We clean and disinfect bank lobbies, stations and offices, and we build our own field equipment. The night crews need a UV disinfection robot: a lamp tower on a self-driving base that lights surfaces on both sides and sprays the floor. By day the same machine stands at an entrance with a thermal camera, a display and a hand cleaner dispenser. We'd build 50 a year. We assemble in house and do light machining. Outside we can call on sheet metal, casting, moulding, printing, forming, gear cutting, welding, coating and electronics shops.

It has to be under 550 mm wide and 1.9 m high, turn on the spot inside a 1.2 m circle, and weigh no more than 130 kg full. I want 1.2 m/s, 10 mm door sills and 1:12 wheelchair ramps, bearing in mind that some floors will be wet from the spray. A 100 N sideways push at 1.4 m mustn't topple it. It should run three hours on a charge with everything on, 500 W in all, at 25.6 V to suit our docks. Give me at least 100 W of UV-C lamp a side, covering 0.5 to 1.3 m above the floor, and 8 litres of disinfectant that last an hour or more.

The lamps must go out when anyone comes near, the robot must stop short of people, and one stop button must kill everything. The hand cleaner's outlet should be no higher than 1.1 m so wheelchair users can reach it, and its drips must be caught. The camera needs 25 degrees of tilt each way. Two of our 5G phones (148 x 65 x 9 mm) ride on top for video calls. Cleaners refill the tank with no tool but a key, and our technicians swap a battery or a drive on site with hand tools.

**Design reasoning**

**A tall tower that turns in 1.2 m**

I start with mass, because grip and tipping both follow from it. My budget is 72 kg for the base and 55 kg for the tower with its liquids: 127 kg full, or 1,246 N.

The turning circle decides where the driven axle goes. The tray under the hand cleaner reaches furthest, 480 mm ahead of the middle. With two driven wheels in the middle, its corner sweeps a circle of 970 mm. With the axle back at the rear castors, 205 mm behind the middle, the circle grows to 1.38 m and fails. So the wheels sit in the middle, with a castor near each corner.

Six wheels on a rigid frame would leave the drive wheels hanging in every dip, so each drive slides on two upright rods with a spring on each. At the foot of a 1:12 ramp the axle must drop 0.083 × 187 × 230 / 417 = 8.6 mm below the line between the castors, and at the crown it rises as much. I allow 10 down and 12 up. The springs are 3.2 mm wire on a 20.8 mm mean diameter with 16 turns, 7.4 N/mm. Preloaded by 14 mm they give 104 N each. With about 91 N of the drive's own weight, each wheel presses with 299 N, and the pair grips with 359 N on dry floor (0.6) and 179 N on wet (0.3).

The front castors meet a sill first. They carry about 320 N, and a 75 mm wheel on a 10 mm step needs 0.93 of its load as push, 298 N. Dry floor gives that. Wet floor stops the castors at about 5 mm, and the drive wheels, which must grip the sill's edge themselves, at about 4 mm. More preload would help the castors over, but it unloads them, and then the rear ones lift when the robot brakes. The spray leaves at the rear, so the robot normally drives away from its own wet floor.

For the side push I take the worst case, with the castors swung inward and the tipping line about 137 mm off centre. With the centre of mass at an estimated 0.45 m and the inner drive wheel just hanging free, weight resists with 154 N m and the outer wheel with 21 N m. At 1.4 m that is 125 N, or 117 N with the tank empty. It rocks visibly before that.

Part of that weight is there on purpose. With an aluminium box round the battery the robot would stand only 108 N, too close while the masses are estimates. So the box's walls, bulkheads, pan and door are steel. That makes them 9.75 kg heavier, or 96 N, with the middle of the added weight 165 mm above the floor and 34 mm behind the axle: 96 × 0.132 / 1.4 = 9 N more.

**Getting a motor past the battery**

Three hours at 500 W is 1,500 Wh. A 25.6 V, 72 Ah iron phosphate pack holds 1,843 Wh, weighs 19 kg and belongs low in the middle. It is 180 mm wide, so a motor on the wheel's axis would run into it. Two spur stages lift the motor 135 mm above the axle, where its body clears the pack by 12 mm even at full droop.

Each stage is 18 to 90 teeth, 25 to 1 together. One stage of that ratio would need a 450-tooth gear, 562 mm across at module 1.25. A 0.5 N m motor then gives 11.8 N m at the wheel after mesh losses, and 23.5 at peak. At the floor that is 235 N rated for both wheels and 470 N peak, more than the tyres can grip. The ramp takes 104 N plus some 18 N of rolling drag, and the sill 303 N for a moment. At 3,225 rpm the robot does 1.35 m/s. The worst tooth load is 23.5 / 0.05625 = 418 N, about 77 MPa in the pinion's root, easy for hardened 42CrMo4. Its flanks govern, with about 600 MPa; at 300 HV they bear about 760.

The wheel stands 62 mm outboard of the rods, so I use two ball bushes a rod, 90 mm apart. At full bump the wheel carries 477 N. If it also skids sideways, the lower bushes see about 450 N each, against 598 N static. In the same skid the shaft bends at (477 × 28 + 286 × 100) / 480 = 87 MPa where it enters the hub. Even tripled for the shoulder and keyway that is 261 MPa, and hardened 42CrMo4 bears some 400 in rotating bending.

A spring-applied brake on each motor holds 0.4 × 25 = 10 N m at the wheel, 200 N for both, nearly twice what the ramp needs. A nut on a stud draws each wheel off the floor, so a dead robot still rolls on its castors.

**Light at the sides, liquid at the bottom**

Eight tubes round a column would send half their light fore and aft, and their glass would be open to knocks from all round. I set four 30 W tubes upright in a bay on each side, their glass 11 mm inside the tower's face. They run from 453 to 1,347 mm. The trays and reflectors behind them are bare metal, and the lamp holders are UV-proof.

The tank is 220 mm wide and the chassis walls are 198 mm apart, so it stands on top of the base, in the rear doorway. A drip pan runs under tank, pump and valve and drains to the floor. The tower's lamp board, converters and computer sit on decks above, and the trunks that take leads down to the base have raised rims. Two 0.2 mm nozzles at 6 bar pass about 46 ml a minute each.

Four motion sensors cut lamps, pump and valve. If these came back by themselves, they would light someone who has walked up and then stands still. So they stay off until someone has pressed start and 30 s have then passed without movement. The stop button cuts drives, lamps, pump and valve and closes the brakes, and they stay so until someone presses start. Its four contacts for that would leave the computer, display and fans live, so a fifth opens the battery's contactor. A safety laser scans ahead 190 mm above the floor. The bumper moves only 5 mm, so it is a backup at docking speed.

**Fifty a year, in sheet, profile and powder**

At 50 sets I want no hard tooling. The chassis is mostly laser-cut and bent sheet: 4.76 mm walls, 3.04 mm bulkheads and pan in painted mild steel, and decks in aluminium. The tower frame is slotted 30 × 30 profile, four posts and twelve rails. A welded frame would fix every deck's place for good, while the slots take a nut anywhere. The skins are 1.52 mm sheet, rolled and bent. The base covers curve two ways, so they are vacuum-formed 3 mm ABS, and the two rear corners come off the rear cover's tool. Brackets that must follow those curves are sintered PA12. The gear case is milled, with both bearing seats cut in one set-up. Stators, rotors, brakes, encoders, castors, lasers, pump, lamps and ballasts are bought.

Leads climb through two trunks. The base's loom ends in five plugs at the tower's foot and the roof's in seven at the fan plate, all behind the service door. The motor leads hang in free loops, because the drives move.

Assembly runs from the chassis up: bumper and lasers, the drives built aside and hung on the walls, top deck, battery, tower frame, pump, decks, lamp bays, skins, tank and door, then the roof, wired on the bench. The base's front, rear and side covers go on last and hold by magnets. A drive then comes off with three nuts, four screws and its plugs, and the battery slides out behind a door with four thumb screws.

**What holds and what doesn't**

The model below lacks five things named here: tyres that grip a wet sill, presence sensors for the lamps, springs or braking that keep the rear castors down at a ramp's crown, a rear safety scanner and a sensor for the tray's path. All of them hold up its release.

- Width 501 of 550 mm over the light discs, height 1,690 of 1,900 mm over the antennas, turning circle 970 of 1,200 mm: met.
- Mass 127 kg full: under 130 by estimate only, to be weighed.
- Speed 1.35 m/s for 1.2 asked: met. Ramp of 1:12: met for thrust, brakes and wheel travel, and for wet grip: 122 of 179 N on the slope. At its foot the dropped wheels press 343 N and the front castors 462 N: 805 × 0.083 + 18 = 85 of 103 N. Missed for braking at its crown, where the rear castors lift, as shown below.
- Sill of 10 mm: to be tested on dry floor. The rear castors carry a little more than the front ones, about 326 N, so they need 0.93 × 326 = 303 N of the 359 N grip. Missed on wet floor, where about 4 mm is the limit. It takes tyres that grip at least 0.6 wet, to be found by trial.
- Side push of 100 N: 117 N at worst. To be tested.
- Three hours: lamps 276 W, electronics and spray about 180 W, driving about 30 W. Met with a new pack, using 81% of it; once faded below that, it must be replaced.
- Lamps 120 W a side, over 100, and over the asked height: met. Spray: 8 litres last 87 minutes, over 60, met.
- Hand cleaner outlet at 967 mm, under 1,100, over a tray, camera tilt 30 degrees each way, over 25, two phones in clips: met.
- Refilling with a key and thumb screws, battery and drives by hand tools: met.
- Stop button: met in the circuit for drives, lamps, spray, computer, display and fans. The computer stops without shutting down. The brake release stays live, so that the robot can be pushed away, and the hand cleaner and the phones have cells of their own. For these three "everything" is missed, and you have yet to say whether they may stay live. If not, release and hand cleaner must be fed through the contactor, and the phones need a shut-off. Lamps out near people: to be tested for movement, missed for someone standing still, whom these sensors don't see. Nor can they tell a person from a radiator that the robot drives past, and such a trip keeps lamps and spray off until someone comes to press start. Presence sensors that do both must replace them; which ones, and where they look, has to be worked out.
- Stopping short of people: to be tested. I limit braking to 9 N m a wheel, 180 N for both, because a wet floor holds no more. The spring brakes give 10 N m. With an aluminium box, anything over 9 N m would lift the rear castors when the tank is empty. The steel adds 96 × 221 / 417 = 51 N on these castors, and the last 1 N m takes 20 × 0.45 / 0.417 = 22 N, so on the level they should stay down, but that needs a test too. At a ramp's crown the raised drive wheels take another 254 × 187 / 417 = 114 N off them, and an empty tank leaves only 64 N at 9 N m, so there they lift. Softer springs or gentler braking must be worked out. At 9 N m the robot stops in 0.64 m on the level but about 1.5 m down a 1:12 ramp. So at full speed I set the laser's field to reach 2.2 m beyond the bumper: 1.5 m to stop, 0.41 m for 0.3 s of reaction, 0.13 m for the tray and the rest to spare. The test must show that the reaction takes no longer. Backing up is missed: only two ultrasonic pairs look behind, with no safety field or bumper. A rear safety scanner must be added, and its place worked out.

One more compromise: the tray stands 130 mm ahead of the bumper at 0.82 m height, where no obstacle sensor looks. It can touch a counter that the laser passes under, or a person leaning out. A sensor that watches the tray's path must stop the robot; its field has to be worked out.

design.py (build123d, millimetres) builds the pieces and their assembly, and ends with product, the parts list, where each made piece names the folder of its shop programs. Its other words: bodies: what moves as one, the first standing still; joins: how the copies of a body hold; joints: a tree, each at 0 in the pose drawn; stops: copies that meet at the end of a range; couples: gears, screws, belts and cables; followers: pushed along until they touch; rolls: how it runs on the floor; springs: their two ends; cables: drawn only; order: each copy with the way it comes from, and how far; show: about six seconds of the product at work; along: threaded on before the wire is fixed; slings: cloth or cord fast to two bodies; carries: the load of its use; yearly: how many are made in a year; spec: the ratings, loads, sizes and flows of such a product; drives: what moves each axis; tools: tool points with their payload. Part 1 of 6:

FILE: design.py
"""UV disinfection robot: a lamp tower with thermal camera, display and hand dispenser on a two-wheel mobile base.

The front looks to -y. The drive axle lies along x over the origin.
"""
import math
from functools import cache

from build123d import *


# ---------------------------------------------------------------- stock
MIRROR_T, FRAME_T, TRAY_T, SKIN_T, DECK_T, CHASSIS_T, WALL_T, PLATE_T = 0.61, 0.91, 1.21, 1.52, 1.9, 3.04, 4.76, 6.35
BOARD_T = 1.6
BEND_R = {MIRROR_T: 1, TRAY_T: 1.5, SKIN_T: 2, DECK_T: 2, CHASSIS_T: 4, WALL_T: 6}  # inside radii
PITCH = {3: 0.5, 4: 0.7, 5: 0.8, 6: 1, 8: 1.25, 10: 1.5}
CORE = {3: 2.5, 4: 3.3, 5: 4.2, 6: 5, 8: 6.8}  # tap drills
CLEAR = {3: 3.4, 4: 4.5, 5: 5.5, 6: 6.6, 8: 9, 10: 10.5}
CLINCH = {3: (4.2, 6.3, 1.5), 4: (5.4, 7.9, 2), 5: (6.4, 8.7, 2), 6: (8.7, 11, 4)}  # shank, body, height
WASHER_T, SINK_D = 1.6, {4: 9, 6: 13.5}
NYLOC = {4: (7, 3.2, 5), 5: (8, 4.7, 6.2), 6: (10, 5.2, 7), 10: (16, 8.4, 11.4)}  # across flats, hexagon's height, whole height
TAPPING_PILOT = 2.7
BOND = 0.2  # glue line behind the covers

# ---------------------------------------------------------------- base: skin
BASE_TOP = 383
BASE_ROWS = [(20, 235, 200, 337), (110, 243.5, 207, 347), (200, 246.5, 209, 350), (300, 243.5, 207, 346), (400, 232, 201, 332)]  # z, half width, end of the flat side, half length
CORNER_R = 75
COVER_T = 3
COVER_LOW, COVER_HIGH = 48, 382
COVER_END = 212  # the white covers run under the side covers as far as this
LAP, BUMPER_GAP = 0.5, 3  # between side cover and white covers, and what the bumper's ends keep besides
SIDE_EDGE = [(214, COVER_HIGH), (251, 200), (222, COVER_LOW)]  # the side cover's bowed edge: y, z
SLOT_LOW, SLOT_HIGH = 181, 222  # the laser slot
SHELF_T, SHELF_W, SHELF_ROUND = 5, 24, 4
BUMPER_HIGH = SLOT_LOW - SHELF_T - BOND
LEDGE_FROM, LEDGE_TO, SLOT_LIGHT_W = 106, 204, 18
NOTCH_TOP, NOTCH_HALF, NOTCH_FOOT, NOTCH_R, NOTCH_DEEP = 78, 108, 124, 12, 18
DISC_Z, DIFFUSER_D, DIFFUSER_T, DISC_D, DISC_T = 210, 195, 6, 180, 2
RECESS_X, RECESS_D, RECESS_DRAFT, SLOT_END, ROUTED_R = 234, 197, 5, 92, 4  # the floor of the light disc's recess
HATCH_Y, HATCH_W, HATCH_LOW, HATCH_R = 125, 96, 338, 20  # service hatch in one side cover
PORT_X, PORT_Z, PORT_WALL, PORT_BODY, HATCH_PEGS = 226, 361, 14, (15, 17, 24), 56  # the maintenance port behind it
HOLDER_FOOT = [(-194, HATCH_Y + dy) for dy in (16, 34)]
REAR_HALF = 140  # the rear cover comes off between two fixed corners, which carry the nozzles

# ---------------------------------------------------------------- base: chassis
FLOOR_Z = 38
WALL_IN = 99
WALL_OUT = WALL_IN + WALL_T
PROFILE = 30  # slotted profile 30 x 30, slot 8
PROFILE_SLOT, PROFILE_LIP, PROFILE_CAVITY, PROFILE_DEEP = 8.2, 2.2, 16.5, 9.2
ADAPTER_Z = BASE_TOP - PLATE_T
BAR_Z = ADAPTER_Z - PROFILE
WALL_TOP = BAR_Z - CHASSIS_T
WALL_HALF, WALL_NOSE, WALL_STEP, WALL_TAIL, BAY_TOP = 195, 255, 134, 290, 190
BULKHEAD_Y, FLANGE_W, FLANGE_HOLE = 165, 28, 18
TIE_Y = BULKHEAD_Y - FLANGE_HOLE  # screw line through the bulkheads' flanges
TIE_X = 50
CASTOR_D, CASTOR_W, CASTOR_H, CASTOR_TRAIL = 75, 25, 100, 25
FRONT_CASTOR, REAR_CASTOR = (155, -212), (169, 205)  # as far into the corners as they can swivel
FRONT_DECK_TOP = CASTOR_H + PLATE_T
STANDOFF_L = 65
SLOT_DECK_Z = FRONT_DECK_TOP + STANDOFF_L
STANDOFFS = [(s * 135, -175) for s in (1, -1)]
CLEAT, CLEAT_L, CLEAT_Y = 15.875, 56, -222  # square bars that tie the front deck to the walls
CLEAT_ACROSS, CLEAT_UP = (-20, 20), (-8, 8)  # their screws, from the middle
CLEAT_WALL_SCREWS = [(CLEAT_Y + dy, FRONT_DECK_TOP + CLEAT / 2) for dy in CLEAT_ACROSS]
CLEAT_DECK_SCREWS = [(s * (WALL_IN - CLEAT / 2), CLEAT_Y + dy) for s in (1, -1) for dy in CLEAT_UP]
BATTERY = (180, 396, 138)
BATTERY_FRONT = -126
BATTERY_PLUGS = {"power": (-40, 36), "charge": (8, 30), "data": (48, 18)}  # x, width
PAN_FLANGE = 34
PAN_SCREWS = [(y, 58) for y in (-50, 150, 275)]
FRONT_TIES, REAR_TIES = [(-TIE_Y, z) for z in (160, 245, 320)], [(TIE_Y, z) for z in (205, 245, 320)]
CASTOR_SCREWS = [(REAR_CASTOR[1] + dy, z) for dy in (-20, 20) for z in (128, 150)]
DOOR_SCREWS = [(278, z) for z in (90, 177)]
BUFFER_D, BUFFER_L, BUFFER_Z = 25, 22, 110  # the door squeezes them by 1
GUIDE_T, GUIDE_L, GUIDE_Y, GUIDE_Z = 8, 360, -105, 93  # strips that the battery slides between
POST_D, POST_L, POST_THREAD = 12.7, 128, 17  # steel posts that carry the covers' magnets
SIDE_POSTS = [(s * TIE_Y, z) for s in (1, -1) for z in (130, 281)]
END_POSTS = [(s * 62, z) for s in (1, -1) for z in (255, 315)]
SOCKET_D, SOCKET_DEEP, MAGNET_D, MAGNET_T = 22, 9, 12, 3
BUMPER_RODS = [(s * 83, 140) for s in (1, -1)]
BUMPER_TRAVEL, SLEEVE_L, SLEEVE_D, SLEEVE_TAIL = 5, 148, 26, 20  # the long sleeves do not cock, wherever the bumper is hit
BUMPER_POST_L, DRY_BUSH = SLEEVE_L + BUMPER_TRAVEL + 2, (13, 15, 10)
BUMPER_SPRING = dict(wire=1.5, outer=24, active_coils=11, free_length=66, fitted_length=50)
SWITCH_Y, SWITCH_Z = -232, 140
SWITCH_SCREWS = [(SWITCH_Y + dy, SWITCH_Z) for dy in (-10, 10)]
LASER_Y, LASER_SPACER, SCAN_Z = -262, 15, 190
LASER_SCREWS = [(s * 45, y) for s in (1, -1) for y in (-298, -200)]
LOW_LASER_Y = -290
LOW_LASER_SCREWS = [(s * 18, LOW_LASER_Y) for s in (1, -1)]
SONAR_Z, SONAR_X, SONAR_PITCH = 140, 116, 26
SONAR_SCREWS = [(256, SONAR_Z + dz) for dz in (-14, 14)]
CHARGE_Y, CHARGE_PAD, CHARGE_CONTACT = 268, (130, 40, 10), (34, 30, 3)
CHARGE_SCREWS = [(s * 55, 280) for s in (1, -1)]
CHARGE_STEP_Y, CHARGE_STEP = CHARGE_Y - CHARGE_PAD[1] / 2, 10  # the walls' lower edges step up over the charging leads, which can then bear only on the pan's round bends
SERVO, SERVO_Y, SERVO_Z, SERVO_HOLES, EAR_T = (44, 90, 60), -178, 285, 100, 2  # outside the walls, behind the side covers
SERVO_SCREWS = [(SERVO_Y, SERVO_Z + s * SERVO_HOLES / 2) for s in (1, -1)]
SERVO_SOCKETS = {"supply": 33, "motor": 11, "bus": -11, "encoder": -33}
CONTACTOR_Y, CONTACTOR_Z = 178, 248  # on the left wall
CONTACTOR_SCREWS = [(CONTACTOR_Y, CONTACTOR_Z + dz) for dz in (-16, 16)]
FUSE_HOLDER, FUSE_Y, FUSE_Z, FUSE_HOLES = (40, 14, 20), 236, 191, 28  # on the left wall, beside the battery's tap for the buttons
FUSE_SCREWS = [(FUSE_Y + s * FUSE_HOLES / 2, FUSE_Z) for s in (1, -1)]
POWER_BOARD, POWER_HOLES, BOARD_STAND = (104, 144), (94, 134), 12
BASE_BOARD_Y, BASE_BOARD_Z = BULKHEAD_Y - CHASSIS_T + BOARD_STAND, 260  # its fuses face the rear cover
CONTROLLER, CONTROLLER_Z, SOCKET_PITCH = (104, 92, 70), 274, 20  # before the front bulkhead; its sockets face the front cover
CONTROLLER_EARS = [(61, -38), (-61, -38), (0, 52)]
CONTROLLER_SCREWS = [(x, CONTROLLER_Z + z) for x, z in CONTROLLER_EARS]
STRUT_Y, STRUT_ZS, STRUT_FOOT = 175, (195, 322), 5  # where the rear corners are screwed to the walls
STRUT_SCREWS = [(STRUT_Y, z + dz) for z in STRUT_ZS for dz in (-12, 12)]
BAR_Y, BAR_L, BAR_SCREW_X = 100, 400, 135
LIGHT_BOARD_D, LIGHT_SCREW_R, LIGHT_SPACER, LIGHT_PLUG, LIGHT_PLUG_WAY = 176, 55, 7, (0, 25), 24
NOZZLE_Z, NOZZLE_ANGLE = 112, 42  # on the rear corners, turned this far from x
NOZZLE_STEM, NOZZLE_SEAL, SQUEEZE, NOZZLE_OUT, NOZZLE_DROP, HOSE_BORE = 16, 2, 0.3, 16, 78, 4
TIP_L, ORIFICE, FAN_HEADING = 6, 0.2, 120  # 46 ml a minute each at 6 bar, in two level fans that meet behind the robot
WALL_WAYS, LOW_LASER_WAY = [(-120, 307), (-120, 240)], (0, LOW_LASER_Y + 45)
SMALL_WAY_D, WAY_D = 16, 24  # holes for leads, each wide enough for the plug that is threaded through it
FRONT_WAYS, REAR_WAYS = [(s * 72, 285) for s in (1, -1)], [(s * 72, z) for s in (1, -1) for z in (222, 285)]
BUSH_WALL, BUSH_L = 1.2, 8
BOARD_PLUGS = {"in": [(0, 66)], "driven": [(45, -16), (-45, -16)], "stop": [(43, -29)], "control": [(-32, -65)], "start": [(32, -65)], "steady": [(14, -64), (-14, -64), (0, -64)]}
BASE_PLUGS = {**BOARD_PLUGS, "switched": [(43, 4), (-43, 4)], "guard": [(43, -40), (-43, -40)], "release": [(-45, -29)]}
TOWER_PLUGS = {**BOARD_PLUGS, "ballast": [(s * 45, y) for s in (1, -1) for y in (29, 18)], "motion": [(s * 43, y) for s in (1, -1) for y in (-40, -50)], "level": [(-45, -29)]}

# ---------------------------------------------------------------- drive module
WHEEL_D, WHEEL_W, TRACK, HUB_T = 200, 50, 404, 24
RIM_D, RIM_W, RIM_FLANGE, RIM_FLANGE_T, RIM_PILOT, RIM_PCD, BEAD_GRIP = 100, 36, 118, 4, 72, 86, 0.5  # a split rim: its ring squeezes the tyre's beads
AXLE_Z = WHEEL_D / 2
WHEEL_X, SHIM_T, WHEEL_KEY_L = 175, 1, 20
RING_X = (TRACK + RIM_W) / 2
MODULE, PINION_TEETH, GEAR_TEETH, GEAR_W, BACKLASH = 1.25, 18, 90, 14, 0.1
STAGE = GEAR_TEETH / PINION_TEETH
CENTRES = MODULE * (PINION_TEETH + GEAR_TEETH) / 2
MOTOR_UP = 2 * CENTRES
CASE_X, CASE_T, CASE_FLOOR, LID_T, CASE_HALF = 110, 45, 12, 18, 65
LID_X = CASE_X + CASE_T
CAVITY_R, PINION_ROOM = 59.5, 18
FIRST_GEAR_X, SECOND_GEAR_X = 123.5, 139
SEAT_D, KEY_W, KEY_L, KEY_DEEP, KEY_TOP = 17, 5, 12, 3, 2.3  # DIN 6885 key 5 x 5
BEARINGS = {6001: (12, 28, 8, 17.1), 6002: (15, 32, 9, 20.4), 6004: (20, 42, 12, 27)}  # bore, outside, width, inner ring
SEAT_PLAY, END_FLOAT = 0.01, 0.2  # seats are H7, so that the outer rings slide in, and those of the lid are deeper than their bearings
SEAL, INPUT_SEAL, SEAL_BOSS = (20, 28, 4), (26, 34, 4), 42
CASE_SCREWS = [(s * y, z) for s in (1, -1) for y, z in ((52, -51), (57, CENTRES / 2), (46, 118))] + [(0, 168)]  # about the axle
CASE_DOWELS = [(58, -37), (-26, 146)]
MOTOR_FLANGE, MOTOR_BODY, MOTOR_PILOT, MOTOR_PCD, MOTOR_L, MOTOR_FLANGE_T = 85, 68, 66, 76, 50, 6
STATOR_D, STATOR_BORE, STACK, STACK_X, ROTOR_BORE, AIR_GAP = 60, 43, 10, 96, 33, 0.6
END_WINDING = 8  # behind the stack, with the Hall sensors' board
MOTOR_TORQUE, MOTOR_PEAK, MOTOR_RPM, MESH_EFFICIENCY = 0.5, 1.0, 3225, 0.97  # the winding is ordered for 24 V, and the drive limits the peak
BRAKE_X = CASE_X - MOTOR_L
BRAKE_D, BRAKE_L, BRAKE_PCD, TAIL_D = 56, 32, 48, 8
ENCODER_L, ENCODER_PCD = 14, 36
ROD_D, ROD_X, ROD_Y, ROD_LOW, ROD_L, ROD_THREAD, ROD_HOLE = 12, 140, 87, 58, 240, 24, 7  # the wide holes let the bushes align the rods
ROD_TOP = ROD_LOW + ROD_L
BLOCK_ZS, BLOCK_L, BLOCK_W, BLOCK_HOLES = (91, 181), 36, 42, (30.5, 26)  # two bushes a rod take the wheel's moments as a couple
BLOCK_TOP = BLOCK_ZS[1] + BLOCK_L // 2
DROOP, BUMP, PRELOAD = 10, 12, 14  # 104 N a spring, 300 N a wheel: grip for a 12 sill from rest, and the rear castors stay down when the brakes close
SEAT_WASHER = (13, 24, 2.5)  # an M12 washer under each spring; a second one raises its preload by 19 N
SPRING_FOOT = BLOCK_TOP + SEAT_WASHER[2]
STOP_D, STOP_BORE = 16, 11.7
SUSPENSION_SPRING = dict(wire=3.2, outer=24, active_coils=16, free_length=ROD_TOP - SPRING_FOOT + PRELOAD, fitted_length=ROD_TOP - SPRING_FOOT)
CASE_TOP, LIFT_STUD, LIFT_L, LIFT_THREAD = 180, (132, 21), 55, 12  # the nut on this stud draws the wheel off the floor, so that a dead robot rolls on its castors
MODULE_STUDS = [(y, 320) for y in (-42, 0, 42)]
BRIDGE_SCREWS = [(s * 70, MODULE_STUDS[0][1]) for s in (1, -1)]
MODULE_SCREWS = [(s * 122, z) for s in (1, -1) for z in (80, 115)]
MOTOR_WINDOW = (90, 114)

# ---------------------------------------------------------------- tower: skin
TOWER_HALF, TOWER_FLAT, SWEEP, LAND = 235, 205, 38, 2  # SWEEP: half the front arc's angle
ARC_END = (TOWER_HALF - CORNER_R + CORNER_R * math.sin(math.radians(SWEEP)) - LAND * math.cos(math.radians(SWEEP)),
           TOWER_FLAT + CORNER_R * math.cos(math.radians(SWEEP)) + LAND * math.sin(math.radians(SWEEP)))
ARC_R = ARC_END[0] / math.sin(math.radians(SWEEP))
ARC_Y = ARC_END[1] - ARC_R * math.cos(math.radians(SWEEP))  # centre of the rear arc
ROOF_Z, BAND_Z, SEAM = 1417, 1103, 0.5
ROOF_TOP = ROOF_Z + CHASSIS_T
LEG_END = 188  # the shells reach this far along the sides, under the lamp frames
LAMP_Z = (BASE_TOP + ROOF_Z) / 2
LAMP_X, LAMP_PITCH, LAMPS_A_SIDE = 211, 90, 4
LAMP_YS = [LAMP_PITCH * (k - (LAMPS_A_SIDE - 1) / 2) for k in range(LAMPS_A_SIDE)]
TUBE_D, TUBE_L, PIN_PITCH = 26, 894.6, 12.7  # T8 tube with G13 caps
FRAME_OUT, FRAME_IN = (408, 932), (372, 912)
FRAME_SCREW_Y, FRAME_SCREW_ZS = 196, [LAMP_Z + 222 * k for k in range(-2, 3)]
SILL_H = 57
DISPLAY, PICTURE, DISPLAY_Z, DISPLAY_Y, VESA = (360, 226, 28), (344, 194), 1231, -274, 100
WINDOW_HALF, LEDGE_SCREW_X = 176, 120
NICHE_HALF, NICHE_LOW, NICHE_HIGH, NICHE_BACK = 83, 785, 1083, -203
TRAY_HALF, TRAY_TOP, TRAY_FRONT, TRAY_WALL, TRAY_CORNER, TRAY_BLEND = 78, 821, -480, 3, 10, 9
DISPENSER_HALF, DISPENSER_FACE, HEAD_LOW, HEAD_HIGH = 79, -305, 1012, 1079
STAND_FRONT, STAND_FOOT, STAND_HEAD, STAND_H, STAND_T = -326, (106, 62), (56, 36), 104, 3
TILT_Y, TILT_Z, TILT, BLADE_R, FORK_GAP, CHEEK_T = -342, 1580, 30, 12, 12, 6
FORK_PLAY = 0.4  # the thumb screw springs the cheeks in by this
BLADE_T = FORK_GAP - FORK_PLAY
CAMERA, CAMERA_LOW, CRADLE_T, CAMERA_PLUG_X = (54, 25, 79), 1579, 6, 17
CAMERA_PLUG_L, BOOT_L = 25, 24  # the data plug has a rubber boot
FERRITE, FERRITE_FOOT, FERRITE_LEAN = (5.2, 16, 38), (-21, 18), 18  # the sleeve on the camera's power lead: bore, outside, length; x and height over the stand
PHONE, PHONE_X, PHONE_Y, PHONE_Z, CLIP_T, STEM_T = (148, 9, 65), 124, -272, 1491, 8, 6
ANTENNA, ANTENNA_L = (150, 138), 270
MOTION_SENSORS = [(-155, -223, 0), (-60, 308, 180)]  # on the roof: x, y, heading
BAY_SENSOR, BAY_SENSOR_X = (20, 24, 20), 219  # one under each header looks out and down over the tubes

# ---------------------------------------------------------------- tower: inside and back
POST_XY = 165
POST_FACE = POST_XY + PROFILE / 2
RAIL_L = 2 * POST_XY - PROFILE
LOWER_DECK_Z, UPPER_DECK_Z = NICHE_LOW - SKIN_T - DECK_T, 1115
CROSS_RAIL_ZS = [z - PROFILE / 2 for z in (LOWER_DECK_Z, UPPER_DECK_Z, ROOF_Z)]
SIDE_RAIL_ZS = [z - PROFILE for z in CROSS_RAIL_ZS]
DECK_HALF, DECK_SCREW_X = 135, 110
ADAPTER_SCREWS = [(x, s * BAR_Y) for s in (1, -1) for x in (-120, 0, 120)]
SILL_SCREWS = [(218, y) for y in (-120, 120)]
TRAY_WALL_Y, TRAY_SCREW_DZ = 185, (-400, 0, 400)
TROUGH_BACK, TROUGH_W, TROUGH_L = 36, 86, 914
HOLDER_SCREW, HOLDER_LEAD = TUBE_L / 2 - 14, TUBE_L / 2 - 2  # from the lamps' middle
BALLAST, BALLAST_Z, BALLAST_HOLES = (40, 210, 30), 925, 196
NICHE_SCREWS = [(s * 55, y) for s in (1, -1) for y in (-225, -285)]
NICHE_BACK_SCREW, NICHE_STAY_SCREWS = (0, 1040), [(s * 45, -POST_XY) for s in (1, -1)]
TRAY_BACK, DRAWER_TRAVEL = NICHE_BACK - MAGNET_T, 140  # the tray is a drawer; right out, the dispenser's head lifts off in front of the shell
SLIDE_HALF, SLIDE_Z, STOP_HEAD_D = 48, NICHE_LOW + 9, 7  # its steel slide reaches through the niche's back, and never leaves the runners
SLIDE_TOP, SLIDE_STOP_Y = SLIDE_Z + CHASSIS_T, NICHE_BACK + SKIN_T + DRAWER_TRAVEL + STOP_HEAD_D / 2
SLIDE_SCREWS, SLIDE_STOPS = [(s * 28, y) for s in (1, -1) for y in (-222, -290)], [(s * 28, SLIDE_STOP_Y) for s in (1, -1)]
RUNNER, RUNNER_FOOT, RUNNER_PLAY = (24, 92, 16), 6, 0.3
SHELL_CLEAT, SHELL_CLEAT_FOOT, SHELL_CLEAT_HOLES = (25, 50, 36), 10, [(58, 12), (58, -12)]  # bonded into the front corners; the holes lie about the corner's centre
BAND_PILOT = 4  # the shell's upper cleats stand this far into the band
NICHE_LEDGE, NICHE_LEDGE_SCREWS, INSERT_HOLE = (90, 30, 36), [(s * 28, -316) for s in (1, -1)], 5
TRAY_MAGNETS, DISPENSER_FOOT = [(s * 24, 810) for s in (1, -1)], 18
TOWER_BOARD_Y, CONVERTER, CONVERTERS, CONVERTER_HOLES = 40, (70, 100, 32), [(s * 94, -95) for s in (1, -1)], [(0, 42), (0, -42)]
COMPUTER, COMPUTER_Y, COMPUTER_HOLES = (130, 180, 56), -85, (100, 160)  # the sockets of all three boxes face the free room at the sides
SMALL_BOX, ROUTER, NET_SWITCH, SMALL_BOX_HOLES = (76, 104), (-40, 100), (40, 100), [(0, 40), (0, -40)]
FANS, FAN_HOLES, SPEAKER_Z, SPEAKER_HOLES, FAN_PLATE_HALF = [(s * 55, 1300) for s in (1, -1)], 71.5, 1190, 60, 112
JAMB_X, JAMB_SCREW_X, DOOR_HALF = 150, 134, 146
PIVOT, PIVOT_D, PIVOT_BLOCK_H, PIVOT_SCREW_Y, DOOR_SWING = (138, 295), 6, 50, 286, 92
PIVOT_HOLE, PIVOT_LOBE, DOOR_PLAY = PIVOT_D - 0.02, 10.6, 1.5
DOOR_LOW, DOOR_HIGH = BASE_TOP + WASHER_T, ROOF_Z - DOOR_PLAY
LOCK_X, LOCK_Z, LOCK_L, CAM_L, KEEPER_RAMP = -112, 900, 30, 40, 1.5
DOOR_STUD, EYE_T = (292, CROSS_RAIL_ZS[0]), 1  # for the door's check cord
KEEPER_SCREWS = [(279, LOCK_Z + dz) for dz in (-10, 10)]
STOP_BUTTON, PUSH_BUTTONS = (85, 250), {"Start": (0, 305), "Brake release": (0, 270), "Power": (0, 235)}
BARREL_D, PANEL_T = 22, 2  # 22 mm panel switches; their nuts are drawn under a panel of this thickness
ESTOP_COLLAR, ESTOP_COLLAR_H, ESTOP_HEAD, ESTOP_HEAD_H, ESTOP_RISE, ESTOP_TRAVEL = 29.5, 11, 40, 19, 39, 5
ESTOP_THREAD_L, ESTOP_NUT, ESTOP_NUT_H, ESTOP_DEEP, ESTOP_BLOCK, ESTOP_SCREW = 13, 29, 6, 47, (10, 38), 5.5
PUSH_HEAD, PUSH_HEAD_H, PUSH_CAP, PUSH_TRAVEL, PUSH_THREAD_L, PUSH_DEEP, PUSH_NUT = 25, 2.2, 17, 3, 16, 30, 25
PUSH_TABS, PUSH_TAB_L = [(x, y) for y in (-3.5, 3.5) for x in (-5.5, 0, 5.5)], 7
FAN_T, GUARD_T = 25, 1.6
TANK, TANK_Y, DRIP_T, DRIP_H = (220, 220, 190), 165, 2.5, 28  # the tank stands in the doorway, and lifts out through it
FILLER, LANCE, NECK_Z = (0, TANK_Y + 70), (52, TANK_Y - 60), BASE_TOP + DRIP_T + TANK[2] + 20
SLACK_Z, HOSE_SLACK_Y, FLOAT_SLACK_Y = 680, -270, -170  # suction hose and float lead loop forward over the pump, and follow the tank out onto the floor
PAN_HALF, PAN_FRONT, PAN_BACK = 82, -160, 312  # the drip pan reaches under pump and valve too
DRAIN, DRAIN_D, DRAIN_STEM = (-40, 292), 12, 34
STRAP_Y, STRAP_SCREW_X, STRAP_EYE, STRAP_PAD, STRAP_GAP = FILLER[1], 127, 66, (40, 20, 5), 3.5  # it lies on two posts in the doorway, its thumb screws above the tank
STRAP_TOP = DRIP_T + TANK[2] + STRAP_GAP
PUMP_Y, PUMP_HOLES = -85, (60, 70)  # its screws straddle the front load bar
VALVE, VALVE_HOLES, PAN_SEAL_T = (0, 30), 44, 1.5
PUMP_Z = BASE_TOP + DRIP_T + PAN_SEAL_T - SQUEEZE
HOSE_WAYS, HOSE_WAY_D = [(s * 168, 130) for s in (1, -1)], 10
TRUNK_WAYS, DECK_WAYS = [(s * 136, 141) for s in (1, -1)], [(s * 90, 126) for s in (1, -1)]
TRUNK, DECK_SLOT, COLLAR_WALL, COLLAR_LIP = (46, 20), (240, 26), 1.4, 2.5
FAN_WAYS, DECK_SLOT_Y = [(s * 75, 1210) for s in (1, -1)], 25
CONNECTORS = {"Antenna": (15, 17), "USB": (15, 17), "Network": (15, 17), "Button": (28, 12), "Sensor": (54, 12), "Signal": (16, 12), "Supply": (16, 12)}  # panel cut-outs
SOCKET_L, SOCKET_WALL, SOCKET_RIM, PLUG_IN, PLUG_OUT, BARB = 22, 1.5, 2, 12, 22, 0.5
LOOM_Z, LOOM_X, LOOM_Y, LOOM_PITCH, LOOM_CLIP_Y = 1366, 187, 228, 5.5, 165  # the roof's leads lie side by side on the headers, and turn in to the doorway; x and y of the first
LOOM_NOTCH, EDGE_STRIP = (42, 62), 3  # open at the top of each jamb, so that the roof lifts off with its leads
ROOF_SOCKETS = {"left antenna": ("Antenna", 99), "left phone": ("USB", 77), "camera": ("Network", 55), "buttons": ("Button", 22), "sensors": ("Sensor", -32), "right phone": ("USB", -77), "right antenna": ("Antenna", -99)}  # x on the fan plate
FOOT_PANEL, FOOT_X, FOOT_Y, FOOT_SOCKET_X, FOOT_TAB = (36, 86, 130), 152, 105, 131, 32  # one beside each trunk takes the base's plugs from below
FOOT_SOCKETS, FOOT_SCREWS = {"Supply": -29, "Network": 0, "Signal": 29}, [(165, -8), (165, 8)]  # y from the panel's middle

X, Y, Z = Vector(1, 0, 0), Vector(0, 1, 0), Vector(0, 0, 1)
STAND = (Align.CENTER, Align.CENTER, Align.MIN)
HANG = (Align.CENTER, Align.CENTER, Align.MAX)


# ================================================================ shared features
def spot(point, way=Z, across=None):
    """A place whose z points along way."""
    across = across if across is not None else Y if abs(Vector(way).X) > 0.5 else X
    return Plane(point, across, way).location


def on_x(x, points, way=X):
    return [spot((x, y, z), way) for y, z in points]


def on_y(y, points, way=Y):
    return [spot((x, y, z), way) for x, z in points]


def on_z(z, points, way=Z):
    return [spot((x, y, z), way) for x, y in points]


def grid(size, middle=(0, 0)):
    return [(middle[0] + a * size[0] / 2, middle[1] + b * size[1] / 2) for a in (1, -1) for b in (1, -1)]


def pair(pitch, middle=(0, 0)):
    return [(middle[0] + a * pitch / 2, middle[1]) for a in (1, -1)]


def ring(diameter, count, start=0):
    turns = [math.radians(start + 360 * k / count) for k in range(count)]
    return [(diameter / 2 * math.cos(a), diameter / 2 * math.sin(a)) for a in turns]


def both_sides(points):
    """The points and their mirror images across the first coordinate, as one loop."""
    return [*points, *[(-u, v) for u, v in reversed(points) if u]]


def bore(d, depth, spots):
    """Holes in the part being built, each from a spot down its z."""
    with Locations(*spots):
        Cylinder(d / 2, depth, align=HANG, mode=Mode.SUBTRACT)


def tapped(d, depth, spots):
    """Blind tapped holes, with the drill's run-out under the thread."""
    bore(d, depth, spots)
    bore(CORE[d], depth + 3 * PITCH[d], spots)


def lead_ins(d, spots, size=0.5):
    with Locations(*spots):
        Cone(d / 2, d / 2 + size, size, align=HANG, mode=Mode.SUBTRACT)


def punch(d, points):
    """Round holes in the sketch being drawn."""
    with Locations(*points):
        Circle(d / 2, mode=Mode.SUBTRACT)


def block(x, y, z, mode=Mode.ADD):
    """A box between two values on each axis."""
    with Locations((min(x), min(y), min(z))):
        Box(abs(x[1] - x[0]), abs(y[1] - y[0]), abs(z[1] - z[0]), align=Align.MIN, mode=mode)


def outline(points, radius=0):
    with BuildSketch() as shape:
        with BuildLine():
            Polyline(*points, close=True)
        make_face()
        if radius:
            fillet(shape.vertices(), radius)
    return shape.sketch


def turned(points):
    """The solid of a profile (radius, z) about z."""
    with BuildPart() as solid:
        with BuildSketch(Plane.XZ):
            add(outline(points))
        revolve(axis=Axis.Z)
    return solid.part


def stepped(steps, lead=0.5):
    """The profile of a shaft from its steps (diameter, from, to), with a lead-in on every outer corner."""
    points = [(0, steps[0][1])]
    for k, (d, low, high) in enumerate(steps):
        before, after = (steps[k - 1][0] if k else 0), (steps[k + 1][0] if k + 1 < len(steps) else 0)
        first, last = min(lead, (d - before) / 2), min(lead, (d - after) / 2)
        points += [(d / 2 - first, low), (d / 2, low + first)] if first > 0 else [(d / 2, low)]
        points += [(d / 2, high - last), (d / 2 - last, high)] if last > 0 else [(d / 2, high)]
    points.append((0, steps[-1][2]))
    return [p for p, q in zip(points, [None, *points]) if q is None or math.dist(p, q) > 1e-6]


def bent(points, t, radii=None):
    """The section of a bent sheet: one face runs through the corner points, and the metal lies to its left. radii: inside radius of each bend."""
    corners = [Vector(*p) for p in points]
    ways = [(b - a).normalized() for a, b in zip(corners, corners[1:])]
    lefts = [Z.cross(w) for w in ways]
    with BuildSketch() as section:
        with BuildLine():
            for depth in (0, t):
                last = corners[0] + lefts[0] * depth
                for k in range(1, len(ways)):
                    angle = math.atan2(ways[k - 1].cross(ways[k]).Z, ways[k - 1].dot(ways[k]))
                    inside = radii[k - 1] if radii else BEND_R[t]
                    radius = inside + t if angle > 0 else -inside
                    centre = corners[k] - ways[k - 1] * abs(radius * math.tan(angle / 2)) + lefts[k - 1] * radius
                    arc = [centre - n * (radius - depth) for n in (lefts[k - 1], (lefts[k - 1] + lefts[k]).normalized(), lefts[k])]
                    Line(last, arc[0])
                    ThreePointArc(*arc)
                    last = arc[2]
                Line(last, corners[-1] + lefts[-1] * depth)
            Line(corners[0], corners[0] + lefts[0] * t)
            Line(corners[-1], corners[-1] + lefts[-1] * t)
        make_face()
    return section.sketch


def along_x(section, low, high, mode=Mode.ADD):
    extrude(Plane.YZ.offset(low) * section, high - low, dir=X, mode=mode)


def along_y(section, low, high, mode=Mode.ADD):
    extrude(Plane.XZ.offset(-low) * section, high - low, dir=Y, mode=mode)


def along_z(section, low, high, mode=Mode.ADD):
    extrude(Plane.XY.offset(low) * section, high - low, dir=Z, mode=mode)


# ================================================================ base: covers
def base_plan(half, flat, nose, inset=0):
    """The base from above: flat sides, round corners and an arc at each end."""
    reach, rise = half - CORNER_R, nose - flat
    arc = (reach ** 2 + rise ** 2 - CORNER_R ** 2) / (2 * (rise - CORNER_R))
    sweep = math.asin(reach / (arc - CORNER_R))
    start, middle, end = [Vector(reach + (CORNER_R - inset) * math.sin(a), flat + (CORNER_R - inset) * math.cos(a)) for a in (math.pi / 2, (sweep + math.pi / 2) / 2, sweep)]
    with BuildSketch() as plan:
        with BuildLine():
            for s in (1, -1):
                Line((s * start.X, -s * flat), start * s)
                ThreePointArc(start * s, middle * s, end * s)
                ThreePointArc(end * s, (0, s * (nose - inset)), (-s * end.X, s * end.Y))
                ThreePointArc(*[(-s * p.X, s * p.Y) for p in (end, middle, start)])
        make_face()
    return plan.sketch


@cache
def base_skin(inset=0, narrower=0):
    """The solid under the white covers' outer face, or under a face that far inside it; narrower: by so much at each side."""
    with BuildPart() as skin:
        loft([Plane.XY.offset(z) * base_plan(half - narrower, flat, nose, inset) for z, half, flat, nose in BASE_ROWS])
    return skin.part


def base_row(z):
    """Half width, end of the flat side and half length of the skin at a height."""
    shares = [math.prod((z - other[0]) / (row[0] - other[0]) for other in BASE_ROWS if other is not row) for row in BASE_ROWS]
    return [sum(share * row[k] for share, row in zip(shares, BASE_ROWS)) for k in (1, 2, 3)]


def end_cover(way, low, high, across=(-300, 300), narrower=0):
    with BuildPart() as cover:
        add(base_skin(0, narrower))
        add(base_skin(COVER_T, narrower), mode=Mode.SUBTRACT)
        block(across, (way * COVER_END, way * 400), (low, high), Mode.INTERSECT)
    return cover.part


def make_front_cover():
    return end_cover(-1, SLOT_HIGH, COVER_HIGH)


def notch_outline(grow=0):
    """The bumper's notch for the low laser, seen from the front."""
    below = 10
    flare = (NOTCH_FOOT - NOTCH_HALF) / (NOTCH_TOP - COVER_LOW)
    with BuildSketch() as notch:
        add(outline(both_sides([(NOTCH_FOOT + flare * below + grow, COVER_LOW - below), (NOTCH_HALF + grow / 2, NOTCH_TOP + grow)])))
        fillet(notch.vertices().group_by(Axis.Y)[-1], NOTCH_R + grow)
    return notch.sketch


def make_bumper():
    with BuildPart() as bumper:
        add(end_cover(-1, COVER_LOW, BUMPER_HIGH, narrower=BUMPER_GAP))
        along_y(notch_outline(), -400, -COVER_END, Mode.SUBTRACT)
    return bumper.part


def make_notch_lip():
    with BuildPart() as lip:
        along_y(notch_outline(4), -400, -COVER_END)
        along_y(notch_outline(), -400, -COVER_END, Mode.SUBTRACT)
        block((-300, 300), (-400, 0), (COVER_LOW, SLOT_LOW), Mode.INTERSECT)
        add(base_skin(COVER_T + BOND, BUMPER_GAP), mode=Mode.INTERSECT)
        add(base_skin(NOTCH_DEEP, BUMPER_GAP), mode=Mode.SUBTRACT)
    return lip.part


def shelf_plan(inset=0):
    half, flat, nose = base_row(SLOT_LOW - SHELF_T)
    return base_plan(half - BUMPER_GAP, flat, nose, inset)


def shelf_outline():
    with BuildSketch() as shelf:
        add(shelf_plan())
        add(shelf_plan(SHELF_W), mode=Mode.SUBTRACT)
        with Locations((0, -COVER_END)):
            Rectangle(600, 200, align=(Align.CENTER, Align.MAX), mode=Mode.INTERSECT)
    return shelf.sketch


def make_bumper_shelf():
    with BuildPart() as rounded:
        along_z(shelf_plan(), 0, SHELF_T)
        fillet(rounded.edges().group_by(Axis.Z)[-1], SHELF_ROUND)
        along_z(shelf_outline(), 0, SHELF_T, Mode.INTERSECT)
    return rounded.part


@cache
def nozzle_spot(side):
    """On a rear corner, square to it on the far side."""
    out = Vector(side * math.cos(math.radians(NOZZLE_ANGLE)), math.sin(math.radians(NOZZLE_ANGLE)), 0)
    below, at, above = [Vector(side * (base_row(z)[0] - CORNER_R), base_row(z)[1], z) + out * CORNER_R for z in (NOZZLE_Z - 1, NOZZLE_Z, NOZZLE_Z + 1)]
    along = Z.cross(out)
    normal = along.cross(above - below).normalized()
    return spot(at, normal, along.cross(normal))


SONAR_EYES = [(s * SONAR_X, SONAR_Z + dz) for s in (1, -1) for dz in (-SONAR_PITCH / 2, SONAR_PITCH / 2)]
SONAR_EYE_D, NOZZLE_HOLE = 20, 10.5


def make_rear_cover():
    with BuildPart() as cover:
        add(end_cover(1, COVER_LOW, COVER_HIGH, (-REAR_HALF, REAR_HALF)))
        bore(SONAR_EYE_D, 60, on_y(360, SONAR_EYES))
    return cover.part


def corner_cover(side):
    with BuildPart() as cover:
        add(end_cover(1, COVER_LOW, COVER_HIGH, (side * (REAR_HALF + 1), side * 300)))
        bore(NOZZLE_HOLE, 12, [nozzle_spot(side) * Pos(0, 0, 4)])
    return cover.part


def make_left_corner():
    return corner_cover(1)


def make_right_corner():
    return corner_cover(-1)


def make_left_strut():
    """A spine that is glued into the corner over its nozzle, on two arms with feet for the wall."""
    out = Vector(math.cos(math.radians(NOZZLE_ANGLE)), math.sin(math.radians(NOZZLE_ANGLE)))
    half, flat, _ = base_row(STRUT_ZS[0])
    tip, along = Vector(half - CORNER_R, flat) + out * CORNER_R, Z.cross(out)
    with BuildPart() as strut:
        along_z(outline([tip + along * 20, tip + along * 20 - out * 25, tip - along * 20 - out * 25, tip - along * 20]), NOZZLE_Z + 14, STRUT_ZS[1] + 30)
        add(base_skin(COVER_T + BOND + 4), mode=Mode.SUBTRACT)
        for z in STRUT_ZS:
            along_z(outline([(WALL_OUT, STRUT_Y - 10), tip - along * 10, tip + along * 10, (WALL_OUT, WALL_HALF - 1)]), z - 5, z + 5)
            block((WALL_OUT, WALL_OUT + STRUT_FOOT), (STRUT_Y - 10, WALL_HALF - 1), (z - 19, z + 19))
        add(base_skin(COVER_T + BOND), mode=Mode.INTERSECT)
        bore(CLEAR[5], STRUT_FOOT, on_x(WALL_OUT + STRUT_FOOT, STRUT_SCREWS))
    return strut.part


def make_right_strut():
    with BuildPart() as strut:
        add(make_left_strut())
        mirror(about=Plane.YZ, mode=Mode.REPLACE)
    return strut.part


def hatch_outline(gap=0):
    with BuildSketch() as hatch:
        with Locations((HATCH_Y, HATCH_LOW + gap)):
            RectangleRounded(HATCH_W - 2 * gap, 100, HATCH_R - gap, align=(Align.CENTER, Align.MIN))
    return hatch.sketch


LIGHT_SCREWS = ring(2 * LIGHT_SCREW_R, 4, 45)


def slot_outline():
    with BuildSketch() as slot:
        with Locations((-SLOT_END, (SLOT_LOW + SLOT_HIGH) / 2)):
            RectangleRounded(200, SLOT_HIGH - SLOT_LOW, ROUTED_R + 0.5, align=(Align.MAX, Align.CENTER))
    return slot.sketch


def side_outline(hatch):
    """The side cover seen along x."""
    with BuildSketch() as side:
        with BuildLine():
            for s in (1, -1):
                ThreePointArc(*[(s * y, z) for y, z in SIDE_EDGE])
            for y, z in (SIDE_EDGE[0], SIDE_EDGE[-1]):
                Line((y, z), (-y, z))
        make_face()
        add(slot_outline(), mode=Mode.SUBTRACT)
        punch(CLEAR[3], [(y, DISC_Z + z) for y, z in LIGHT_SCREWS])
        punch(LIGHT_PLUG_WAY, [(LIGHT_PLUG[0], DISC_Z + LIGHT_PLUG[1])])
        if hatch:
            add(hatch_outline(), mode=Mode.SUBTRACT)
    return side.sketch


@cache
def side_body(depth):
    """The solid under the side cover's outer face, with the light disc's recess, or under a face that far inside it."""
    with BuildPart() as recess:
        with Locations(spot((RECESS_X - depth, 0, DISC_Z), X)):
            Cone(RECESS_D / 2 + 0.9 * depth, RECESS_D / 2 + 0.9 * depth + 30 * math.tan(math.radians(RECESS_DRAFT)), 30, align=STAND)
        fillet(recess.edges().sort_by(Axis.X)[0], 2 + depth / 2)
    with BuildPart() as body:
        add(base_skin(depth - LAP - COVER_T))
        add(recess.part, mode=Mode.SUBTRACT)
        fillet([e for e in body.edges(Select.LAST) if min((e @ s).X for s in (0, 0.5, 1)) > RECESS_X + 6 and math.hypot((e @ 0.5).Y, (e @ 0.5).Z - DISC_Z) < RECESS_D], COVER_T + 1.5 - depth)
    return body.part


def side_skin(hatch):
    with BuildPart() as cover:
        add(side_body(0))
        add(side_body(COVER_T), mode=Mode.SUBTRACT)
        along_x(side_outline(hatch), 200, 300, Mode.INTERSECT)
    return cover.part


def make_left_cover():
    return side_skin(hatch=False)


def make_right_cover():
    with BuildPart() as cover:
        add(side_skin(hatch=True))
        mirror(about=Plane.YZ, mode=Mode.REPLACE)
    return cover.part


HATCH_MAGNETS = pair(HATCH_PEGS, (HATCH_Y, PORT_Z))


def make_service_hatch():
    with BuildPart() as hatch:
        add(base_skin(-LAP - COVER_T))
        add(base_skin(-LAP), mode=Mode.SUBTRACT)
        along_x(hatch_outline(1), 200, 300, Mode.INTERSECT)
        with BuildPart():  # two pegs with a magnet on each tip
            with Locations(*on_x(PORT_X - SOCKET_DEEP + MAGNET_T, HATCH_MAGNETS)):
                Cylinder(POST_D / 2, 30, align=STAND)
            add(base_skin(-COVER_T / 2), mode=Mode.INTERSECT)
        block((200, 300), (0, 300), (0, COVER_HIGH), Mode.INTERSECT)
        block((200, 300), (HATCH_Y - 12, HATCH_Y + 12), (COVER_HIGH - 2, COVER_HIGH), Mode.SUBTRACT)  # for a fingernail
        mirror(about=Plane.YZ, mode=Mode.REPLACE)
    return hatch.part


def make_port_holder():
    with BuildPart() as holder:
        block((-PORT_X, PORT_WALL - PORT_X), (HATCH_Y - 40, HATCH_Y + 40), (BAR_Z, PORT_Z + 12))
        block((-PORT_X, HOLDER_FOOT[0][0] + 6), (HATCH_Y + 10, HATCH_Y + 40), (BAR_Z, BAR_Z + 13))
        block((-PORT_X, PORT_WALL - PORT_X), (HATCH_Y - PORT_BODY[0] / 2, HATCH_Y + PORT_BODY[0] / 2), (PORT_Z - PORT_BODY[1] / 2, PORT_Z + PORT_BODY[1] / 2), Mode.SUBTRACT)
        magnet_sockets(on_x(-PORT_X, HATCH_MAGNETS, -X))
        bore(TAPPING_PILOT, 11.5, on_z(BAR_Z, HOLDER_FOOT, -Z))
    return holder.part


def make_slot_ledge():
    with BuildPart() as ledge:
        Box(SHELF_W, LEDGE_TO - LEDGE_FROM, SHELF_T, align=(Align.MAX, Align.CENTER, Align.MIN))
        fillet(ledge.edges().filter_by(Axis.Z).group_by(Axis.X)[0], 8)
    return ledge.part


def make_slot_light():  # the slot's end wall, which the light disc shines through
    with BuildPart() as wall:
        Box(SLOT_LIGHT_W, SLOT_HIGH - SLOT_LOW - BOND, DIFFUSER_T, align=STAND)
    return wall.part


def magnet_sockets(spots):
    """Sockets for the posts' tips, each with a magnet's pocket at its bottom."""
    bore(POST_D + 0.6, SOCKET_DEEP, spots)
    bore(MAGNET_D + BOND, SOCKET_DEEP + MAGNET_T, spots)
    lead_ins(POST_D + 0.6, spots, 1)


def make_magnet_socket():
    mouth = on_x(WALL_OUT + POST_L - SOCKET_DEEP, SIDE_POSTS[:1])
    with BuildPart() as socket:
        with Locations(*mouth):
            Cylinder(SOCKET_D / 2, 30, align=STAND)
            with Locations((0, 0, 18)):
                Cylinder(SOCKET_D / 2 + 6, 12, align=STAND)  # glue flange
        add(base_skin(BOND - LAP), mode=Mode.INTERSECT)
        magnet_sockets([place * Rot(180, 0, 0) for place in mouth])
    return socket.part


def make_end_carrier():
    mouth = BULKHEAD_Y + POST_L - SOCKET_DEEP
    (x, low), (_, high) = END_POSTS[:2]
    with BuildPart() as carrier:
        block((-x - 2, x + 2), (mouth + 16, 360), (low - 2, high + 2))
        block((-x + 2, x - 2), (mouth, 360), (low + 2, high - 2), Mode.SUBTRACT)
        with Locations(*on_y(mouth, END_POSTS)):
            Cylinder(SOCKET_D / 2, 70, align=STAND)
        add(base_skin(COVER_T + BOND), mode=Mode.INTERSECT)
        magnet_sockets(on_y(mouth, END_POSTS, -Y))
    return carrier.part


BUMPER_TIP = -BULKHEAD_Y - BUMPER_POST_L
SPRING_SEAT = -BULKHEAD_Y - BUMPER_SPRING["fitted_length"]
SLEEVE_ENDS = on_y(BUMPER_TIP, BUMPER_RODS, -Y) + on_y(BUMPER_TIP + SLEEVE_L, BUMPER_RODS)


def make_bumper_carrier():
    x, z = BUMPER_RODS[0]
    with BuildPart() as carrier:
        block((-x, x), (-360, -327), (z - 16, z + 16))
        with Locations(*on_y(SPRING_SEAT, BUMPER_RODS, -Y)):
            Cylinder(SLEEVE_D / 2, SLEEVE_L, align=STAND)
        with Locations(*SLEEVE_ENDS[2:]):  # the springs sit on these tails
            Cylinder(SLEEVE_TAIL / 2, SLEEVE_L / 2, align=HANG)
        for s in (1, -1):  # wings that press the switches and stop on the walls
            block((s * (x + 9), s * (WALL_OUT + 14)), (-360, -WALL_NOSE - BUMPER_TRAVEL), (z - 6, z + 6))
        add(base_skin(COVER_T + BOND, BUMPER_GAP), mode=Mode.INTERSECT)
        bore(POST_D + 1.3, SLEEVE_L, SLEEVE_ENDS[2:])
        bore(DRY_BUSH[1] + BOND, DRY_BUSH[2], SLEEVE_ENDS)
        bore(19, 70, on_y(BUMPER_TIP, BUMPER_RODS))
    return carrier.part


def make_light_board():
    with BuildPart() as board:
        with BuildSketch():
            Circle(LIGHT_BOARD_D / 2)
            punch(3.2, LIGHT_SCREWS)
        extrude(amount=BOARD_T)
    return board.part


def make_diffuser():
    with BuildPart() as diffuser:
        Cylinder(DIFFUSER_D / 2, DIFFUSER_T, align=STAND)
        bore(4, DIFFUSER_T, on_z(DIFFUSER_T, LIGHT_SCREWS))  # for M3 inserts
    return diffuser.part


def make_light_disc():
    with BuildPart() as disc:
        Cylinder(DISC_D / 2, DISC_T, align=STAND)
    return disc.part


# ================================================================ base: chassis
def make_side_wall():  # both walls have the holes for contactor and fuse holder
    with BuildPart() as wall:
        with BuildSketch():  # y and z of the robot
            add(outline([(-WALL_STEP, FLOOR_Z), (CHARGE_STEP_Y - CHARGE_STEP, FLOOR_Z), (CHARGE_STEP_Y, FLOOR_Z + CHARGE_STEP), (WALL_TAIL, FLOOR_Z + CHARGE_STEP),
                         (WALL_TAIL, BAY_TOP), (WALL_HALF, BAY_TOP + 30), (WALL_HALF, WALL_TOP), (-WALL_HALF, WALL_TOP),
                         (-WALL_HALF, SLOT_DECK_Z), (-WALL_NOSE, SLOT_DECK_Z), (-WALL_NOSE, FRONT_DECK_TOP), (-WALL_STEP, FRONT_DECK_TOP)], 1))
            with Locations((0, AXLE_Z + MOTOR_UP + 1)):
                SlotOverall(MOTOR_WINDOW[1], MOTOR_WINDOW[0], rotation=90, mode=Mode.SUBTRACT)
            punch(CLEAR[5], PAN_SCREWS + FRONT_TIES + REAR_TIES + DOOR_SCREWS + CLEAT_WALL_SCREWS)
            punch(CLEAR[6], SIDE_POSTS)
            punch(CLINCH[6][0], MODULE_SCREWS + CASTOR_SCREWS)
            punch(6, MODULE_STUDS)
            punch(CLEAR[4], SONAR_SCREWS + SWITCH_SCREWS + CONTACTOR_SCREWS + FUSE_SCREWS)
            punch(CLINCH[4][0], SERVO_SCREWS)
            punch(CLINCH[5][0], STRUT_SCREWS)
            punch(CLINCH[5][1] + 3, BRIDGE_SCREWS)  # room for the module's clinch nuts
            punch(WAY_D, WALL_WAYS)
        extrude(amount=WALL_T)
    return wall.part

def bulkhead(low, ties, posts):
    """Web on y = 0 with a flange toward +y at each side and at the top."""
    free = CHASSIS_T + BEND_R[CHASSIS_T] + 2
    with BuildPart() as sheet:
        along_z(bent([(-WALL_IN, FLANGE_W), (-WALL_IN, 0), (WALL_IN, 0), (WALL_IN, FLANGE_W)], CHASSIS_T), low, WALL_TOP - free)
        along_x(bent([(FLANGE_W, WALL_TOP), (0, WALL_TOP), (0, low)], CHASSIS_T), -WALL_IN + free, WALL_IN - free)
        bore(CLINCH[5][0], 2 * WALL_IN, on_x(WALL_IN, [(FLANGE_HOLE, z) for _, z in ties]))
        bore(CLEAR[6], 2 * WALL_IN, on_x(WALL_IN, [(FLANGE_HOLE, z) for z in posts]))
        bore(CLINCH[5][0], CHASSIS_T, on_z(WALL_TOP, pair(2 * TIE_X, (0, FLANGE_HOLE))))
        bore(CLEAR[6], CHASSIS_T, on_y(CHASSIS_T, END_POSTS))
    return sheet.part


def make_front_bulkhead():
    free = CHASSIS_T + BEND_R[CHASSIS_T] + 2
    with BuildPart() as sheet:
        add(bulkhead(FRONT_DECK_TOP + free, FRONT_TIES, [z for _, z in SIDE_POSTS[:2]]))
        along_x(bent([(0, FRONT_DECK_TOP + 2 * free), (0, FRONT_DECK_TOP), (FLANGE_W, FRONT_DECK_TOP)], CHASSIS_T), -WALL_IN + free, WALL_IN - free)
        bore(CLINCH[5][0], CHASSIS_T, on_z(FRONT_DECK_TOP + CHASSIS_T, pair(2 * TIE_X, (0, FLANGE_HOLE))))
        bore(CLEAR[6], CHASSIS_T, on_y(CHASSIS_T, BUMPER_RODS))
        bore(CLINCH[4][0], CHASSIS_T, on_y(CHASSIS_T, CONTROLLER_SCREWS))
        bore(WAY_D, CHASSIS_T, on_y(CHASSIS_T, FRONT_WAYS))
    return sheet.part


BASE_BOARD_SCREWS = grid(POWER_HOLES, (0, BASE_BOARD_Z))


def make_rear_bulkhead():
    with BuildPart() as sheet:
        add(bulkhead(FLOOR_Z + CHASSIS_T + BATTERY[2] + 1, REAR_TIES, [SIDE_POSTS[1][1]]))  # its lower edge keeps the battery down
        bore(CLINCH[3][0], CHASSIS_T, on_y(CHASSIS_T, BASE_BOARD_SCREWS))
        bore(WAY_D, CHASSIS_T, on_y(CHASSIS_T, REAR_WAYS))
    return sheet.part


def make_battery_pan():
    top, front, free = FLOOR_Z + PAN_FLANGE, BATTERY_FRONT - CHASSIS_T, CHASSIS_T + BEND_R[CHASSIS_T] + 2
    with BuildPart() as pan:
        along_y(bent([(-WALL_IN, top), (-WALL_IN, FLOOR_Z), (WALL_IN, FLOOR_Z), (WALL_IN, top)], CHASSIS_T), front + free, WALL_TAIL)
        along_x(bent([(front, top), (front, FLOOR_Z), (0, FLOOR_Z)], CHASSIS_T), -WALL_IN + free, WALL_IN - free)
        bore(CLINCH[5][0], 2 * WALL_IN, on_x(WALL_IN, PAN_SCREWS))
        with Locations(*on_z(FLOOR_Z + CHASSIS_T, CHARGE_SCREWS)):  # the battery slides over these heads
            CounterSinkHole(CLEAR[4] / 2, SINK_D[4] / 2, counter_sink_angle=90)
    return pan.part


def make_battery_guide():
    with BuildPart() as guide:  # its glued face lies on x = 0, and its lead-in at +y
        with BuildSketch():
            add(outline([(0, 0), (0, GUIDE_L), (-3, GUIDE_L), (-GUIDE_T, GUIDE_L - 25), (-GUIDE_T, 0)]))
        extrude(amount=GUIDE_T)
    return guide.part


CLEAT_THREADS = on_x(CLEAT / 2, [(0, dz) for dz in CLEAT_ACROSS]) + on_y(CLEAT / 2, [(0, dz) for dz in CLEAT_UP])


def make_deck_cleat():
    with BuildPart() as cleat:
        Box(CLEAT, CLEAT, CLEAT_L)
        bore(5, CLEAT, CLEAT_THREADS)  # M5
    return cleat.part


def make_battery_door():
    back = WALL_TAIL + 1 + DECK_T
    with BuildPart() as door:
        along_z(bent([(WALL_IN, back - 24), (WALL_IN, back), (-WALL_IN, back), (-WALL_IN, back - 24)], DECK_T), FLOOR_Z + PAN_FLANGE + 6, BAY_TOP)
        block((-WALL_IN + 7, WALL_IN - 7), (back - DECK_T, back), (FLOOR_Z + 2, BAY_TOP))
        bore(CLINCH[5][0], 2 * WALL_IN, on_x(WALL_IN, DOOR_SCREWS))
    return door.part


def make_front_deck():
    x, y = FRONT_CASTOR
    with BuildPart() as deck:
        with BuildSketch():
            add(outline(both_sides([(WALL_OUT + 4, -WALL_STEP - 1), (x + 30, -175), (x + 30, y - 30), (70, -320)]), 8))
            punch(CLEAR[10], pair(2 * x, (0, y)))
            punch(CLEAR[5], pair(2 * TIE_X, (0, -TIE_Y)) + LASER_SCREWS + STANDOFFS + CLEAT_DECK_SCREWS)
            punch(CLEAR[4], LOW_LASER_SCREWS)
            punch(WAY_D, [LOW_LASER_WAY])
        extrude(amount=PLATE_T)
    return deck.part


def make_slot_deck():
    with BuildPart() as deck:
        with BuildSketch():
            add(shelf_plan(COVER_T + BUMPER_TRAVEL + 3))
            with Locations((0, -WALL_STEP - 2)):
                Rectangle(600, 300, align=(Align.CENTER, Align.MAX), mode=Mode.INTERSECT)
            with Locations((0, -WALL_HALF - 2)):
                Rectangle(2 * WALL_OUT + 12, 100, align=(Align.CENTER, Align.MIN), mode=Mode.SUBTRACT)
            punch(104, [(0, LASER_Y)])
            punch(CLEAR[5], STANDOFFS)
        extrude(amount=DECK_T)
    return deck.part


def trunk_ways(points=TRUNK_WAYS, turn=90):
    with Locations(*points):
        SlotOverall(*TRUNK, rotation=turn, mode=Mode.SUBTRACT)


def make_top_deck():
    with BuildPart() as deck:
        with BuildSketch():
            RectangleRounded(BAR_L + 10, 2 * WALL_HALF + 10, 40)
            punch(CLEAR[5], grid((2 * TIE_X, 2 * TIE_Y)))
            punch(CLEAR[6], grid((2 * BAR_SCREW_X, 2 * BAR_Y)))
            punch(CLEAR[3] + 0.4, HOLDER_FOOT)
            punch(SMALL_WAY_D, HOSE_WAYS)
            trunk_ways()
        extrude(amount=CHASSIS_T)
    return deck.part


def make_castor_bracket():
    reach = REAR_CASTOR[0] - WALL_OUT
    with BuildPart() as bracket:
        along_y(bent([(0, 62), (0, 0), (reach + 28, 0)], WALL_T), -36, 36)
        chamfer(bracket.edges().filter_by(Axis.Z).group_by(Axis.X)[-1], 16)
        bore(CLEAR[10], WALL_T, on_z(WALL_T, [(reach, 0)]))
        bore(CLEAR[6], WALL_T, on_x(WALL_T, [(y - REAR_CASTOR[1], z - CASTOR_H) for y, z in CASTOR_SCREWS]))
    return bracket.part


def steel_post(length, d=6):
    with BuildPart() as post:
        add(turned(stepped([(POST_D, 0, length)])))
        tapped(d, POST_THREAD, [spot((0, 0, length)), spot((0, 0, 0), -Z)])
    return post.part


def make_cover_post():
    return steel_post(POST_L)


def make_bumper_post():
    return steel_post(BUMPER_POST_L)


def coil(wire, outer, fitted_length, **_):
    with BuildPart() as spring:
        Cylinder(outer / 2, fitted_length, align=STAND)
        bore(outer - 2 * wire, fitted_length, on_z(fitted_length, [(0, 0)]))
    return spring.part


def make_bumper_spring():
    return coil(**BUMPER_SPRING)


def profile_points():
    """The slotted profile's outline, once round."""
    half, slot, cavity = PROFILE / 2, PROFILE_SLOT / 2, PROFILE_CAVITY / 2
    side = [(half, -half + 1), (half, -slot), (half - PROFILE_LIP, -slot), (half - PROFILE_LIP, -cavity), (half - 4.7, -cavity), (half - PROFILE_DEEP, -cavity + PROFILE_DEEP - 4.7)]
    side += [(u, -v) for u, v in reversed(side)]
    return [(u * c - v * s, u * s + v * c) for c, s in ((1, 0), (0, 1), (-1, 0), (0, -1)) for u, v in side]


PROFILE_THREAD = 22
